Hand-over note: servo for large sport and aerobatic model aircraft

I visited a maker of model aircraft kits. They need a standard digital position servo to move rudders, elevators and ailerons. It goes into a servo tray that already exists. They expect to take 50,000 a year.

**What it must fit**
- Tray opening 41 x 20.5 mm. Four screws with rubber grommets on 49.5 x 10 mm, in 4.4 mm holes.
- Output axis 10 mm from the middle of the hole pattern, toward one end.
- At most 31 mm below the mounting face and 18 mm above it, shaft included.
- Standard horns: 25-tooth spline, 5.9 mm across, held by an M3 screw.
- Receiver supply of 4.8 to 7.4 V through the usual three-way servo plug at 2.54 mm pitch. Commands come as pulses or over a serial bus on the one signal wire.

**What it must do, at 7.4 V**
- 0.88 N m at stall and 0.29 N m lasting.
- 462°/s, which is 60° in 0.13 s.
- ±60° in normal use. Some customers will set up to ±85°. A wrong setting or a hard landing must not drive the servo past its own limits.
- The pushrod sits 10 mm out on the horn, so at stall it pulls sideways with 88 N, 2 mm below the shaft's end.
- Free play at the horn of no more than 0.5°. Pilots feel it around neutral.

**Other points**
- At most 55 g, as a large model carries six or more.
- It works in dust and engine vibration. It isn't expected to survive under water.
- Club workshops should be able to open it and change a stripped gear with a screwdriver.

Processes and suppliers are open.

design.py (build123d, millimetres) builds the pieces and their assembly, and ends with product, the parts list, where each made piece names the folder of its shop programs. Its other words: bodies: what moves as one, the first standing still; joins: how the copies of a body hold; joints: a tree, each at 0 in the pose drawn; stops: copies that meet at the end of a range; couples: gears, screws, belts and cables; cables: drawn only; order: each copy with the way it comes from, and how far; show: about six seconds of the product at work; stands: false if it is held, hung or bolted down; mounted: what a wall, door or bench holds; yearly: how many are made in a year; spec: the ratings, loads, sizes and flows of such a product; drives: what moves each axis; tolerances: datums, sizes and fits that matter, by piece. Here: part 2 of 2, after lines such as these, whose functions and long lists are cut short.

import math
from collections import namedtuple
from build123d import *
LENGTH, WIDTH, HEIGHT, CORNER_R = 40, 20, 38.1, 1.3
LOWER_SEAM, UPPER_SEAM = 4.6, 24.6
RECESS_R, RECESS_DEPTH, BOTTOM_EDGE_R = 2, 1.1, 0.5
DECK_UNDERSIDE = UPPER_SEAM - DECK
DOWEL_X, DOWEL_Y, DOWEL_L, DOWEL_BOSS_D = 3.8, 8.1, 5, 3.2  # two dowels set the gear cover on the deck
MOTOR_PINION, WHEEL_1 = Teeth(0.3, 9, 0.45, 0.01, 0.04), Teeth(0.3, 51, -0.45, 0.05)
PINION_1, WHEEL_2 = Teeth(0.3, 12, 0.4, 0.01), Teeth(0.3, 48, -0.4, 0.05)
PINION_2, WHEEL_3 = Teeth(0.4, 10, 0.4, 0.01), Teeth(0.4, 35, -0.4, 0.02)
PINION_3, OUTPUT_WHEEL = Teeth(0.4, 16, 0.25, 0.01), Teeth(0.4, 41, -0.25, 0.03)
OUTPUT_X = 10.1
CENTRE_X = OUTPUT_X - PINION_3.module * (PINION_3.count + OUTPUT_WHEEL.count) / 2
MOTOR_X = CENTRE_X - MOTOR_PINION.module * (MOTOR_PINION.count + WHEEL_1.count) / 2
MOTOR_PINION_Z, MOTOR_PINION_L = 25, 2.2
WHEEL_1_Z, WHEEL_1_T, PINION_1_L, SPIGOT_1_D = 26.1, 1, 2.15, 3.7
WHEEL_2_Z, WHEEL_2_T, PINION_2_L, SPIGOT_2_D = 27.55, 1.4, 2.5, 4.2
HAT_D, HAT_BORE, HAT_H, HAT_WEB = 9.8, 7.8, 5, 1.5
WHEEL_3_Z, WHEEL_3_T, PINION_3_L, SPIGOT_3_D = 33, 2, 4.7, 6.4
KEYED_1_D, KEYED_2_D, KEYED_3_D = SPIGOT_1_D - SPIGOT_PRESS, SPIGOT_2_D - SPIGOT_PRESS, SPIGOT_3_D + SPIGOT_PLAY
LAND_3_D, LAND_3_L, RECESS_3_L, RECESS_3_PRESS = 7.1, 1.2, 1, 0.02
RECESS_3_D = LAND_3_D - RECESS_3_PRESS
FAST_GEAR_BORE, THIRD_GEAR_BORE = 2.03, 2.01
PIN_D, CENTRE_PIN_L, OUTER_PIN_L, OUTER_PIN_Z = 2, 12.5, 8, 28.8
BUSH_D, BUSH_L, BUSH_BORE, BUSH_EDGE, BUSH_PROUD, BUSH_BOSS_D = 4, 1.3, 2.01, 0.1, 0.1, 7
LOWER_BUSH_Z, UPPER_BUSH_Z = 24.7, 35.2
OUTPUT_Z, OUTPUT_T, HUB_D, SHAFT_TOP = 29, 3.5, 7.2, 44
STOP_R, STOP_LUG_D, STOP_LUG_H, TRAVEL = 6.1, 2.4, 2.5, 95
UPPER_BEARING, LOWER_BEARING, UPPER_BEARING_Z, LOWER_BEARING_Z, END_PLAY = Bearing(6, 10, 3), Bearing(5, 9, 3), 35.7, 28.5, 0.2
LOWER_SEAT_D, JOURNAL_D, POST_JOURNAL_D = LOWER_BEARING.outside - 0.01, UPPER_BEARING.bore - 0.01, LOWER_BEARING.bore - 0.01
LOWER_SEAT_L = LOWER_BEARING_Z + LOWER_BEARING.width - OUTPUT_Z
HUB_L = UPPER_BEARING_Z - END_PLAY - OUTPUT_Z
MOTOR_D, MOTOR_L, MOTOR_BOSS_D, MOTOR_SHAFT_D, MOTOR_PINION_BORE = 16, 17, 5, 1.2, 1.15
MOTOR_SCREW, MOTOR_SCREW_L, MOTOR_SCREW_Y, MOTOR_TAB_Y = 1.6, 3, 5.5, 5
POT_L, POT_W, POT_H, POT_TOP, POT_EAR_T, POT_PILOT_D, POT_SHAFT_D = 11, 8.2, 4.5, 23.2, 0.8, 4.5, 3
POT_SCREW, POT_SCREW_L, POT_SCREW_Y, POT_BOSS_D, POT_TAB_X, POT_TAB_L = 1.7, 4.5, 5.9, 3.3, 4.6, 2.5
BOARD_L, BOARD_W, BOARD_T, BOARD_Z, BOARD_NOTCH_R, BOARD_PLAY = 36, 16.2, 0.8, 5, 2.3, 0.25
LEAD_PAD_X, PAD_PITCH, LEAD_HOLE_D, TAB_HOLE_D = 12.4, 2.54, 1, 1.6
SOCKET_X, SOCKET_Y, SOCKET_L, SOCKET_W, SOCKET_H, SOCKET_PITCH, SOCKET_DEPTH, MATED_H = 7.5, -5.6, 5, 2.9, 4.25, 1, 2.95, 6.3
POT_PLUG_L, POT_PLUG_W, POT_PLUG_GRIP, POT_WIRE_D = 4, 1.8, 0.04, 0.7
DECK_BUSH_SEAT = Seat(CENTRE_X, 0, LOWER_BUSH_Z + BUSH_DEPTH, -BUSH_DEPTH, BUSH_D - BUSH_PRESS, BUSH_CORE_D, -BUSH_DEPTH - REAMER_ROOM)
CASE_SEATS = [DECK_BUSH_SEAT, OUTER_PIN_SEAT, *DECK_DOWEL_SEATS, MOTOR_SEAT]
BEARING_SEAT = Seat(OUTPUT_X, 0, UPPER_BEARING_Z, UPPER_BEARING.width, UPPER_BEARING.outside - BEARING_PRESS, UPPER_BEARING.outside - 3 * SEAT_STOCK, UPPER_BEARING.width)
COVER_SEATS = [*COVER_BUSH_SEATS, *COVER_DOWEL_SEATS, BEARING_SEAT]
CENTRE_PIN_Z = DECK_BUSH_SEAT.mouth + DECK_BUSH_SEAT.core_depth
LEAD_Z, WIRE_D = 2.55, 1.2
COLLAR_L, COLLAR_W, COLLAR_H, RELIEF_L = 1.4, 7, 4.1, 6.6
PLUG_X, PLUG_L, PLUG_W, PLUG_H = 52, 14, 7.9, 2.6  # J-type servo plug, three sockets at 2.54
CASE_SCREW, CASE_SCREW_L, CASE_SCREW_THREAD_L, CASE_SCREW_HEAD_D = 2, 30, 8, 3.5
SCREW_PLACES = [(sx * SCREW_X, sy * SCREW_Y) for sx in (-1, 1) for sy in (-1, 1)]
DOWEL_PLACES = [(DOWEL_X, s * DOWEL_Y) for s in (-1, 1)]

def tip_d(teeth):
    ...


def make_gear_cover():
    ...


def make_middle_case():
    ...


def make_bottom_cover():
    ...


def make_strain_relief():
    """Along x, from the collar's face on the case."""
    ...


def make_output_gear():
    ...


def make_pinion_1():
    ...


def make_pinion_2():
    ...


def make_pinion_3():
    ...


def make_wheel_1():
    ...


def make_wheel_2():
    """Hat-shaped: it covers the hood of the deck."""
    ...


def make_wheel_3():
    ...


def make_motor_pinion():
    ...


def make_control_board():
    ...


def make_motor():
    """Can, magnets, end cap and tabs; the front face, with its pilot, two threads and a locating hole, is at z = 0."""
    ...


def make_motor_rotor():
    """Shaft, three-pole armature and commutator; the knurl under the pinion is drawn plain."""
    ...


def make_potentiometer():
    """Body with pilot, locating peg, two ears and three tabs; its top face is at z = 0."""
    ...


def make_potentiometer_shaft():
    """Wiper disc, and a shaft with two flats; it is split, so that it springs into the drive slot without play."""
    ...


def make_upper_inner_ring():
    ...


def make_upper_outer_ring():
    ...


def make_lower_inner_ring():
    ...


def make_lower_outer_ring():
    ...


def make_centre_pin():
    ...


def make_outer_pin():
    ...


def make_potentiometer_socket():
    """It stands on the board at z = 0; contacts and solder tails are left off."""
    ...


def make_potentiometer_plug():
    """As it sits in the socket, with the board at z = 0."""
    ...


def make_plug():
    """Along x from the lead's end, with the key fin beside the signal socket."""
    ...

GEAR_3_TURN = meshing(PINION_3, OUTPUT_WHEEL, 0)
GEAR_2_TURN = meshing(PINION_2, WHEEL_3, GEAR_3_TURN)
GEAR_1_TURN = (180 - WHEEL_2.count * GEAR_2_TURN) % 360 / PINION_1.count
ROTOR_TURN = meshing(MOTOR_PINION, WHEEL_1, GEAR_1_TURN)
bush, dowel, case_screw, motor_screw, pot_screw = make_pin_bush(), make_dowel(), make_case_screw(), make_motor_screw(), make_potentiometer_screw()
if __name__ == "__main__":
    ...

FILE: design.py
    assembly = Compound(children=[
        Location() * make_middle_case(),  # Middle case-1
        Location() * make_gear_cover(),  # Gear cover-1
        Location() * make_bottom_cover(),  # Bottom cover-1
        Location((LENGTH / 2, 0, LEAD_Z)) * make_strain_relief(),  # Strain relief-1
        Location((OUTPUT_X, 0, OUTPUT_Z)) * make_output_gear(),  # Output gear-1
        Location((OUTPUT_X, 0, UPPER_BEARING_Z)) * make_upper_inner_ring(),  # Upper bearing inner ring-1
        Location((OUTPUT_X, 0, UPPER_BEARING_Z)) * make_upper_outer_ring(),  # Upper bearing outer ring-1
        Location((OUTPUT_X, 0, LOWER_BEARING_Z)) * make_lower_inner_ring(),  # Lower bearing inner ring-1
        Location((OUTPUT_X, 0, LOWER_BEARING_Z)) * make_lower_outer_ring(),  # Lower bearing outer ring-1
        Location((CENTRE_X, 0, WHEEL_3_Z), (0, 0, GEAR_3_TURN)) * make_wheel_3(),  # Third wheel-1
        Location((CENTRE_X, 0, WHEEL_3_Z + RECESS_3_L), (180, 0, -GEAR_3_TURN)) * make_pinion_3(),  # Third pinion-1
        Location((MOTOR_X, 0, WHEEL_2_Z), (0, 0, GEAR_2_TURN)) * make_wheel_2(),  # Second wheel-1
        Location((MOTOR_X, 0, WHEEL_2_Z + HAT_H), (0, 0, GEAR_2_TURN)) * make_pinion_2(),  # Second pinion-1
        Location((CENTRE_X, 0, WHEEL_1_Z), (0, 0, GEAR_1_TURN)) * make_wheel_1(),  # First wheel-1
        Location((CENTRE_X, 0, WHEEL_1_Z + WHEEL_1_T), (0, 0, GEAR_1_TURN)) * make_pinion_1(),  # First pinion-1
        Location((MOTOR_X, 0, MOTOR_PINION_Z), (0, 0, ROTOR_TURN)) * make_motor_pinion(),  # Motor pinion-1
        Location((CENTRE_X, 0, CENTRE_PIN_Z)) * make_centre_pin(),  # Centre pin-1
        Location((MOTOR_X, 0, OUTER_PIN_Z)) * make_outer_pin(),  # Outer pin-1
        *[Location((x, 0, z)) * bush for x, z in ((CENTRE_X, LOWER_BUSH_Z), (CENTRE_X, UPPER_BUSH_Z), (MOTOR_X, UPPER_BUSH_Z))],  # Pin bush
        *[Location((x, y, UPPER_SEAM - DOWEL_L / 2)) * dowel for x, y in DOWEL_PLACES],  # Dowel
        Location((MOTOR_X, 0, DECK_UNDERSIDE)) * make_motor(),  # Motor-1
        Location((MOTOR_X, 0, DECK_UNDERSIDE)) * make_motor_rotor(),  # Motor rotor-1
        *[Location((MOTOR_X, s * MOTOR_SCREW_Y, UPPER_SEAM)) * motor_screw for s in (-1, 1)],  # Motor screw
        Location((OUTPUT_X, 0, POT_TOP)) * make_potentiometer(),  # Potentiometer-1
        Location((OUTPUT_X, 0, POT_TOP)) * make_potentiometer_shaft(),  # Potentiometer shaft-1
        *[Location((OUTPUT_X, s * POT_SCREW_Y, POT_TOP - POT_H), (180, 0, 0)) * pot_screw for s in (-1, 1)],  # Potentiometer screw
        Location((0, 0, BOARD_Z)) * make_control_board(),  # Control board-1
        Location((SOCKET_X, SOCKET_Y, BOARD_Z + BOARD_T)) * make_potentiometer_socket(),  # Potentiometer socket-1
        Location((SOCKET_X, SOCKET_Y, BOARD_Z + BOARD_T)) * make_potentiometer_plug(),  # Potentiometer plug-1
        *[Location((x, y, RECESS_DEPTH), (180, 0, 0)) * case_screw for x, y in SCREW_PLACES],  # Case screw
        Location((PLUG_X, 0, 0)) * make_plug(),  # Plug-1
    ])

RATIOS = [WHEEL_1.count / MOTOR_PINION.count, WHEEL_2.count / PINION_1.count, WHEEL_3.count / PINION_2.count, OUTPUT_WHEEL.count / PINION_3.count]
MOTOR_NAME = "brushed DC motor 16 x 17, rare-earth magnets, 7.4 V, 16000 rpm, 8.5 mNm and 2.1 A at stall, class B winding, pilot 5 h7, knurled shaft"
POT_NAME = "potentiometer 5k linear, 220 degrees, split shaft with two flats"
UPPER_NAME, LOWER_NAME = "ball bearing MR106ZZ 6 x 10 x 3", "ball bearing MR95ZZ 5 x 9 x 3"
SEAT_POSITION, RUN_OUT, MOULDED_RUN_OUT = 0.03, 0.02, 0.05
HARDENED_BORE_BAND = [-0.005, 0.012]  # gauged after hardening, before the wheel is pressed on
Z_UP, Z_DOWN, X_OUT = [0, 0, 1], [0, 0, -1], [1, 0, 0]


def hinge(body, x, z):
    return {"name": body, "type": "hinge", "on": "case", "moves": body, "at": [x, 0, z], "axis": Z_UP}


def lead_wire(k, colour, droop):
    return {"d": WIRE_D, "finish": colour + " plastic", "through": [
        ["case", [LEAD_PAD_X, k * PAD_PITCH, BOARD_Z - 0.3], [0.7, 0, -0.7]],
        ["case", [LENGTH / 2 - 2.6, k * WIRE_D, LEAD_Z], X_OUT],
        ["case", [LENGTH / 2 + RELIEF_L + 1, k * WIRE_D, LEAD_Z], X_OUT],
        ["case", [37, k * WIRE_D, droop], [1, 0, -0.1]],
        ["case", [PLUG_X + 1.5, k * PAD_PITCH, PLUG_H / 2], X_OUT]]}


def pot_wire(k, colour):
    """From its tab to the plug in a loop, long enough to be plugged in with the board outside the case."""
    tab_x, tab_z, plug_x = OUTPUT_X + POT_TAB_X, POT_TOP - POT_H - POT_TAB_L, SOCKET_X + k * SOCKET_PITCH
    return {"d": POT_WIRE_D, "finish": colour + " plastic", "through": [
        ["case", [tab_x, k * PAD_PITCH, tab_z], Z_DOWN],
        ["case", [tab_x + 0.7, 0.7 + k * PAD_PITCH * 0.8, 12.2], Z_DOWN],
        ["case", [tab_x - 3, 2.5 + k, 8.5], [-1, 0.3, 0]],
        ["case", [plug_x - 1.5, 4 + k * 0.6, 12.5], Z_UP],
        ["case", [plug_x - 1, -1, 17.3], [0, -1, 0]],
        ["case", [plug_x, SOCKET_Y, BOARD_Z + BOARD_T + MATED_H - 1], Z_DOWN]]}


def seat_tolerance(hole):
    return {"at": [hole.x, hole.y, hole.mouth + hole.depth / 2], "d": hole.d, "size": "H7", "position": SEAT_POSITION}


def true_running(face, bore, z, *features):
    """Tolerances of a round piece that is located by an end face and by its bore."""
    return {"general": "ISO 2768-fH", "datums": [face, [bore / 2, 0, z]], "features": list(features)}


def run_out(d, z, zone=RUN_OUT):
    return {"at": [0, 0, z], "d": d, "position": zone}


def pinion_tolerance(teeth, length, bore, seat_d, seat_z):
    """The wheel's seat and the teeth run true to the bore."""
    return true_running([bore / 2 + 0.3, 0, length], bore, length / 2,
                        {"at": [0, 0, length / 2], "d": bore, "size": HARDENED_BORE_BAND}, run_out(seat_d, seat_z), run_out(tip_d(teeth), length / 2))


def wheel_tolerance(teeth, thickness, hole_d, hole_z, face_z):
    """The teeth run true to the hole that is pressed on."""
    return true_running([hole_d / 2 + 1, 0, face_z], hole_d, hole_z, run_out(tip_d(teeth), thickness / 2))


product = {
    "name": "Standard digital RC servo",
    "yearly": 50000,
    "pieces": {
        "Middle case": {"folder": "middle_case", "material": "PBT-GF30", "finish": "#3a3c42 plastic"},
        "Gear cover": {"folder": "gear_cover", "material": "PBT-GF30", "finish": "#5c5b5e plastic"},
        "Bottom cover": {"folder": "bottom_cover", "material": "PBT-GF30", "finish": "#5c5b5e plastic"},
        "Strain relief": {"folder": "strain_relief", "material": "TPE", "finish": "#4a4747 plastic"},
        "Output gear": {"folder": "output_gear", "material": "case-hardening steel 16MnCr5", "finish": "nickel"},
        "Third wheel": {"folder": "third_wheel", "material": "case-hardening steel 16MnCr5", "finish": "steel"},
        "Third pinion": {"folder": "third_pinion", "material": "case-hardening steel 16MnCr5", "finish": "steel"},
        "Second wheel": {"folder": "second_wheel", "material": "alloy steel 42CrMo4", "finish": "steel"},
        "Second pinion": {"folder": "second_pinion", "material": "case-hardening steel 16MnCr5", "finish": "steel"},
        "First wheel": {"folder": "first_wheel", "material": "aluminium 7075-T6", "finish": "aluminium"},
        "First pinion": {"folder": "first_pinion", "material": "case-hardening steel 16MnCr5", "finish": "steel"},
        "Motor pinion": {"folder": "motor_pinion", "material": "brass C360", "finish": "brass"},
        "Pin bush": {"folder": "pin_bush", "material": "brass C360", "finish": "brass"},
        "Control board": {"folder": "control_board", "material": "FR4", "finish": "green plastic"},
        "Centre pin": {"bought": "hardened and ground pin 2 h4 x 12.5, length within 0.1", "material": "bearing steel 100Cr6", "finish": "steel", "grams": 0.3},
        "Outer pin": {"bought": "hardened and ground pin 2 h4 x 8, length within 0.1", "material": "bearing steel 100Cr6", "finish": "steel", "grams": 0.2},
        "Dowel": {"bought": "ISO2338 2x5"},
        "Upper bearing inner ring": {"bought": UPPER_NAME, "material": "bearing steel 100Cr6", "finish": "steel", "grams": 0.25},
        "Upper bearing outer ring": {"bought": UPPER_NAME, "material": "bearing steel 100Cr6", "finish": "steel", "grams": 0.45},
        "Lower bearing inner ring": {"bought": LOWER_NAME, "material": "bearing steel 100Cr6", "finish": "steel", "grams": 0.2},
        "Lower bearing outer ring": {"bought": LOWER_NAME, "material": "bearing steel 100Cr6", "finish": "steel", "grams": 0.4},
        "Motor": {"bought": MOTOR_NAME, "material": "steel", "finish": "zinc steel", "grams": 9.5, "threads": [
            {"male": False, "d": MOTOR_SCREW, "pitch": 0.35, "from": [0, s * MOTOR_SCREW_Y, 0], "to": [0, s * MOTOR_SCREW_Y, -1.6]} for s in (-1, 1)]},
        "Motor rotor": {"bought": MOTOR_NAME, "material": "steel", "finish": "copper", "grams": 5},
        "Motor screw": {"bought": "ISO7045 M1.6x3"},  # bought with a locking patch on the thread
        "Potentiometer": {"bought": POT_NAME, "material": "PBT", "finish": "black plastic", "grams": 0.7},
        "Potentiometer shaft": {"bought": POT_NAME, "material": "brass", "finish": "brass", "grams": 0.7},
        "Potentiometer screw": {"bought": "TAPPING 1.7x4.5"},
        "Potentiometer socket": {"bought": "socket JST BM03B-SRSS-TB, keyed, 3 ways at 1 mm, 1 A", "material": "PA6", "finish": "white plastic", "grams": 0.06},
        "Potentiometer plug": {"bought": "plug JST SHR-03V-S-B, keyed, 3 crimp sockets at 1 mm, 1 A", "material": "PBT", "finish": "white plastic", "grams": 0.04},
        "Case screw": {"bought": "thread-forming screw 2 x 30, low pan head, cross recess PH0", "material": "steel", "finish": "nickel", "grams": 0.7, "threads": [
            {"male": True, "d": CASE_SCREW, "pitch": -0.63, "from": [0, 0, CASE_SCREW_THREAD_L - CASE_SCREW_L], "to": [0, 0, -CASE_SCREW_L]}]},
        "Plug": {"bought": "servo plug, J type, keyed, 3 crimp sockets at 2.54 mm, 3 A", "material": "PA6", "finish": "black plastic", "grams": 0.4},
    },
    "bodies": {
        "case": ["Middle case-1"],
        "output": ["Output gear-1", "Upper bearing inner ring-1", "Lower bearing outer ring-1", "Potentiometer shaft-1"],
        "third gear": ["Third wheel-1", "Third pinion-1"],
        "second gear": ["Second wheel-1", "Second pinion-1"],
        "first gear": ["First wheel-1", "First pinion-1"],
        "rotor": ["Motor rotor-1", "Motor pinion-1"],
    },
    "joins": [
        ["Third wheel-1", "Third pinion-1", "press"], ["Second wheel-1", "Second pinion-1", "press"], ["First wheel-1", "First pinion-1", "press"],
        ["Motor pinion-1", "Motor rotor-1", "press"],
        ["Pin bush-1", "Middle case-1", "press"], ["Pin bush-2", "Gear cover-1", "press"], ["Pin bush-3", "Gear cover-1", "press"],
        ["Upper bearing outer ring-1", "Gear cover-1", "press"], ["Lower bearing outer ring-1", "Output gear-1", "press"],
        ["Potentiometer shaft-1", "Output gear-1", "press"],  # the split shaft springs into its slot, and pulls out by hand
        ["Control board-1", "Motor-1", "solder"], ["Potentiometer socket-1", "Control board-1", "solder"], ["Potentiometer plug-1", "Potentiometer socket-1", "press"],
    ],
    "joints": [
        {**hinge("output", OUTPUT_X, UPPER_BEARING_Z), "range": [-TRAVEL, TRAVEL]},
        hinge("third gear", CENTRE_X, WHEEL_3_Z), hinge("second gear", MOTOR_X, WHEEL_2_Z + HAT_H),
        hinge("first gear", CENTRE_X, WHEEL_1_Z + WHEEL_1_T), hinge("rotor", MOTOR_X, DECK_UNDERSIDE),
    ],
    "stops": [{"joint": "output", "at": s * TRAVEL, "between": ["Output gear-1", "Gear cover-1"]} for s in (-1, 1)],
    "couples": [
        {"follows": "third gear", "drive": "output", "ratio": -RATIOS[3], "between": ["Third pinion-1", "Output gear-1"]},
        {"follows": "second gear", "drive": "third gear", "ratio": -RATIOS[2], "between": ["Second pinion-1", "Third wheel-1"]},
        {"follows": "first gear", "drive": "second gear", "ratio": -RATIOS[1], "between": ["First pinion-1", "Second wheel-1"]},
        {"follows": "rotor", "drive": "first gear", "ratio": -RATIOS[0], "between": ["Motor pinion-1", "First wheel-1"]},
    ],
    # 9 kgf cm at stall through gears of 56% efficiency or more, a third of it lasting; 60 degrees in 0.13 s
    "drives": [{"joint": "output", "by": ["Motor-1", "Motor rotor-1"], "rated": 0.29, "peak": 0.88, "speed": 462, "brake": False}],
    # Rail VBAT, 4.8 to 7.4 V, 2 A at stall and laid out for 2.5 A: from the receiver by the red and black wires (22 AWG) to J1, and on to the bridge Q1 to Q4 and its gate driver U3.
    # Rail +3V3, 15 mA: from the regulator U2 to the controller U1, the potentiometer and the thermistor.
    # Motor: the bridge, 4 A, interlocked and with dead time, by the motor's two tabs soldered into the board at M1.
    # Overload: the controller reads the shunt R3 and the thermistor at the motor's tab, and folds the current back to 0.65 A after 3 s of stall, or lower when hot.
    # Potentiometer: the controller's converter, by three wires and a keyed plug to J2.
    # Command, pulses or serial bus: the white wire to J1. There is no brake and no stop button: taking the supply away stops the drive.
    "cables": [lead_wire(-1, "black", 1.8), lead_wire(0, "red", 1), lead_wire(1, "white", 1), pot_wire(-1, "black"), pot_wire(0, "yellow"), pot_wire(1, "red")],
    "order": [
        # Deck up; one arm holds the motor from below while the other drives its screws
        {"put": ["Middle case-1"]},
        {"put": ["Pin bush-1"], "from": Z_UP, "travel": 10},
        {"group": "motor", "steps": [{"put": ["Motor-1", "Motor rotor-1"]}, {"put": ["Motor pinion-1"], "from": Z_UP, "travel": 5}]},
        {"put": ["@motor"], "from": Z_DOWN, "travel": 26},
        {"put": ["Motor screw-1", "Motor screw-2"], "from": Z_UP, "travel": 16},
        # Turned over, with nothing loose in it
        {"put": ["Potentiometer-1", "Potentiometer shaft-1"], "from": Z_DOWN, "travel": 32},
        {"put": ["Potentiometer screw-1", "Potentiometer screw-2"], "from": Z_DOWN, "travel": 22},
        # The lead, with the relief on it, is soldered and the potentiometer is plugged in before the board goes in; the plugs are on their wires as bought
        {"group": "board", "steps": [
            {"put": ["Control board-1"]},
            {"put": ["Potentiometer socket-1"], "from": Z_UP, "travel": 5},
            {"put": ["Potentiometer plug-1"], "from": Z_UP, "travel": 5}]},
        {"put": ["@board"], "from": Z_DOWN, "travel": 12},
        # Deck up again and from here on: the case is set on its bottom cover, which lies in a nest that is open under the screws
        {"group": "bottom cover", "steps": [{"put": ["Bottom cover-1"]}, {"put": ["Strain relief-1"], "from": Z_UP, "travel": 6}]},
        {"put": ["@bottom cover"], "from": Z_DOWN, "travel": 6},
        # One arm slides the first gear under the hood and holds it for the other's pin
        {"group": "first gear", "steps": [{"put": ["First pinion-1"]}, {"put": ["First wheel-1"], "from": Z_DOWN, "travel": 4}]},
        {"put": ["@first gear"], "path": [[0.52, 0.1, 0], [0.15, 3.6, 0], [0, 0, 14]]},
        {"put": ["Centre pin-1", "Outer pin-1", "Dowel-1", "Dowel-2"], "from": Z_UP, "travel": 14},
        {"group": "second gear", "steps": [{"put": ["Second pinion-1"]}, {"put": ["Second wheel-1"], "from": Z_DOWN, "travel": 5}]},
        {"put": ["@second gear"], "from": Z_UP, "travel": 12},
        {"group": "output", "steps": [
            {"put": ["Output gear-1"]},
            {"put": ["Lower bearing outer ring-1", "Lower bearing inner ring-1"], "from": Z_DOWN, "travel": 5}]},
        {"put": ["@output"], "from": Z_UP, "travel": 12},
        {"group": "third gear", "steps": [{"put": ["Third pinion-1"]}, {"put": ["Third wheel-1"], "from": Z_UP, "travel": 5}]},
        {"put": ["@third gear"], "from": Z_UP, "travel": 17},
        {"group": "gear cover", "steps": [
            {"put": ["Gear cover-1"]},
            {"put": ["Pin bush-2", "Pin bush-3"], "from": Z_DOWN, "travel": 14},
            {"put": ["Upper bearing outer ring-1", "Upper bearing inner ring-1"], "from": Z_DOWN, "travel": 16}]},
        # Teeth and pins are greased before the cover goes on
        {"put": ["@gear cover"], "from": Z_UP, "travel": 22},
        {"put": [f"Case screw-{k}" for k in range(1, 5)], "from": Z_DOWN, "travel": 32},
        {"put": ["Plug-1"], "from": X_OUT, "travel": 10},
    ],
    "show": [
        {"move": {"output": 60}, "seconds": 1}, {"move": {"output": -60}, "seconds": 1.5},
        {"move": {"output": 90}, "seconds": 1.5}, {"move": {"output": -90}, "seconds": 1.5}, {"move": {"output": 0}, "seconds": 1},
    ],
    # Gears are hobbed on their holes; the third wheel and the output gear are chucked on their teeth for grinding
    "tolerances": {
        "Motor pinion": true_running([MOTOR_PINION_BORE / 2 + 0.3, 0, 0], MOTOR_PINION_BORE, MOTOR_PINION_L / 2, run_out(tip_d(MOTOR_PINION), MOTOR_PINION_L / 2)),
        "First wheel": wheel_tolerance(WHEEL_1, WHEEL_1_T, KEYED_1_D, WHEEL_1_T / 2, WHEEL_1_T),
        "Second wheel": wheel_tolerance(WHEEL_2, WHEEL_2_T, KEYED_2_D, HAT_H - HAT_WEB / 2, HAT_H),
        "Third wheel": wheel_tolerance(WHEEL_3, WHEEL_3_T, RECESS_3_D, RECESS_3_L / 2, 0),
        "First pinion": pinion_tolerance(PINION_1, PINION_1_L, FAST_GEAR_BORE, SPIGOT_1_D, -WHEEL_1_T / 2),
        "Second pinion": pinion_tolerance(PINION_2, PINION_2_L, FAST_GEAR_BORE, SPIGOT_2_D, -HAT_WEB / 2),
        "Third pinion": pinion_tolerance(PINION_3, PINION_3_L, THIRD_GEAR_BORE, LAND_3_D, LAND_3_L / 2),
        "Output gear": true_running([-STOP_R, 0, 0], LOWER_SEAT_D, LOWER_SEAT_L / 2,
                                    run_out(JOURNAL_D, HUB_L + 1), run_out(tip_d(OUTPUT_WHEEL), OUTPUT_T / 2, MOULDED_RUN_OUT)),
        "Pin bush": true_running([(BUSH_D + BUSH_BORE) / 4, 0, 0], BUSH_BORE, BUSH_L / 2,
                                 {"at": [0, 0, BUSH_L / 2], "d": BUSH_BORE, "size": "H7"}, {**run_out(BUSH_D, BUSH_L / 2), "size": "h7"}),
        "Middle case": {"datums": [[0, WIDTH / 2 - 0.7, UPPER_SEAM], [OUTPUT_X + POST_JOURNAL_D / 2, 0, OUTPUT_Z + 1], [CENTRE_X + DECK_BUSH_SEAT.d / 2, 0, LOWER_BUSH_Z + 0.5]],
                        "features": [{"at": [OUTPUT_X, 0, OUTPUT_Z + 1], "d": POST_JOURNAL_D, "size": "h8"}, *[seat_tolerance(hole) for hole in CASE_SEATS]]},
        "Gear cover": {"datums": [[0, WIDTH / 2 - 0.7, UPPER_SEAM], [OUTPUT_X + BEARING_SEAT.d / 2, 0, UPPER_BEARING_Z + 1], [CENTRE_X + DECK_BUSH_SEAT.d / 2, 0, UPPER_BUSH_Z + 0.8]],
                       "features": [seat_tolerance(hole) for hole in COVER_SEATS]},
    },
    "stands": False,
    "mounted": ["Gear cover-1"],
    "spec": {
        "grams": 47, "size": [None, WIDTH, SHAFT_TOP], "volts": 7.4,
        "loads": [{"joint": "output", "newton_metres": 0.88}, {"on": "Output gear-1", "newtons": 88, "way": [0, 1, 0], "at": [OUTPUT_X, 0, SHAFT_TOP - 2]}],
    },
}
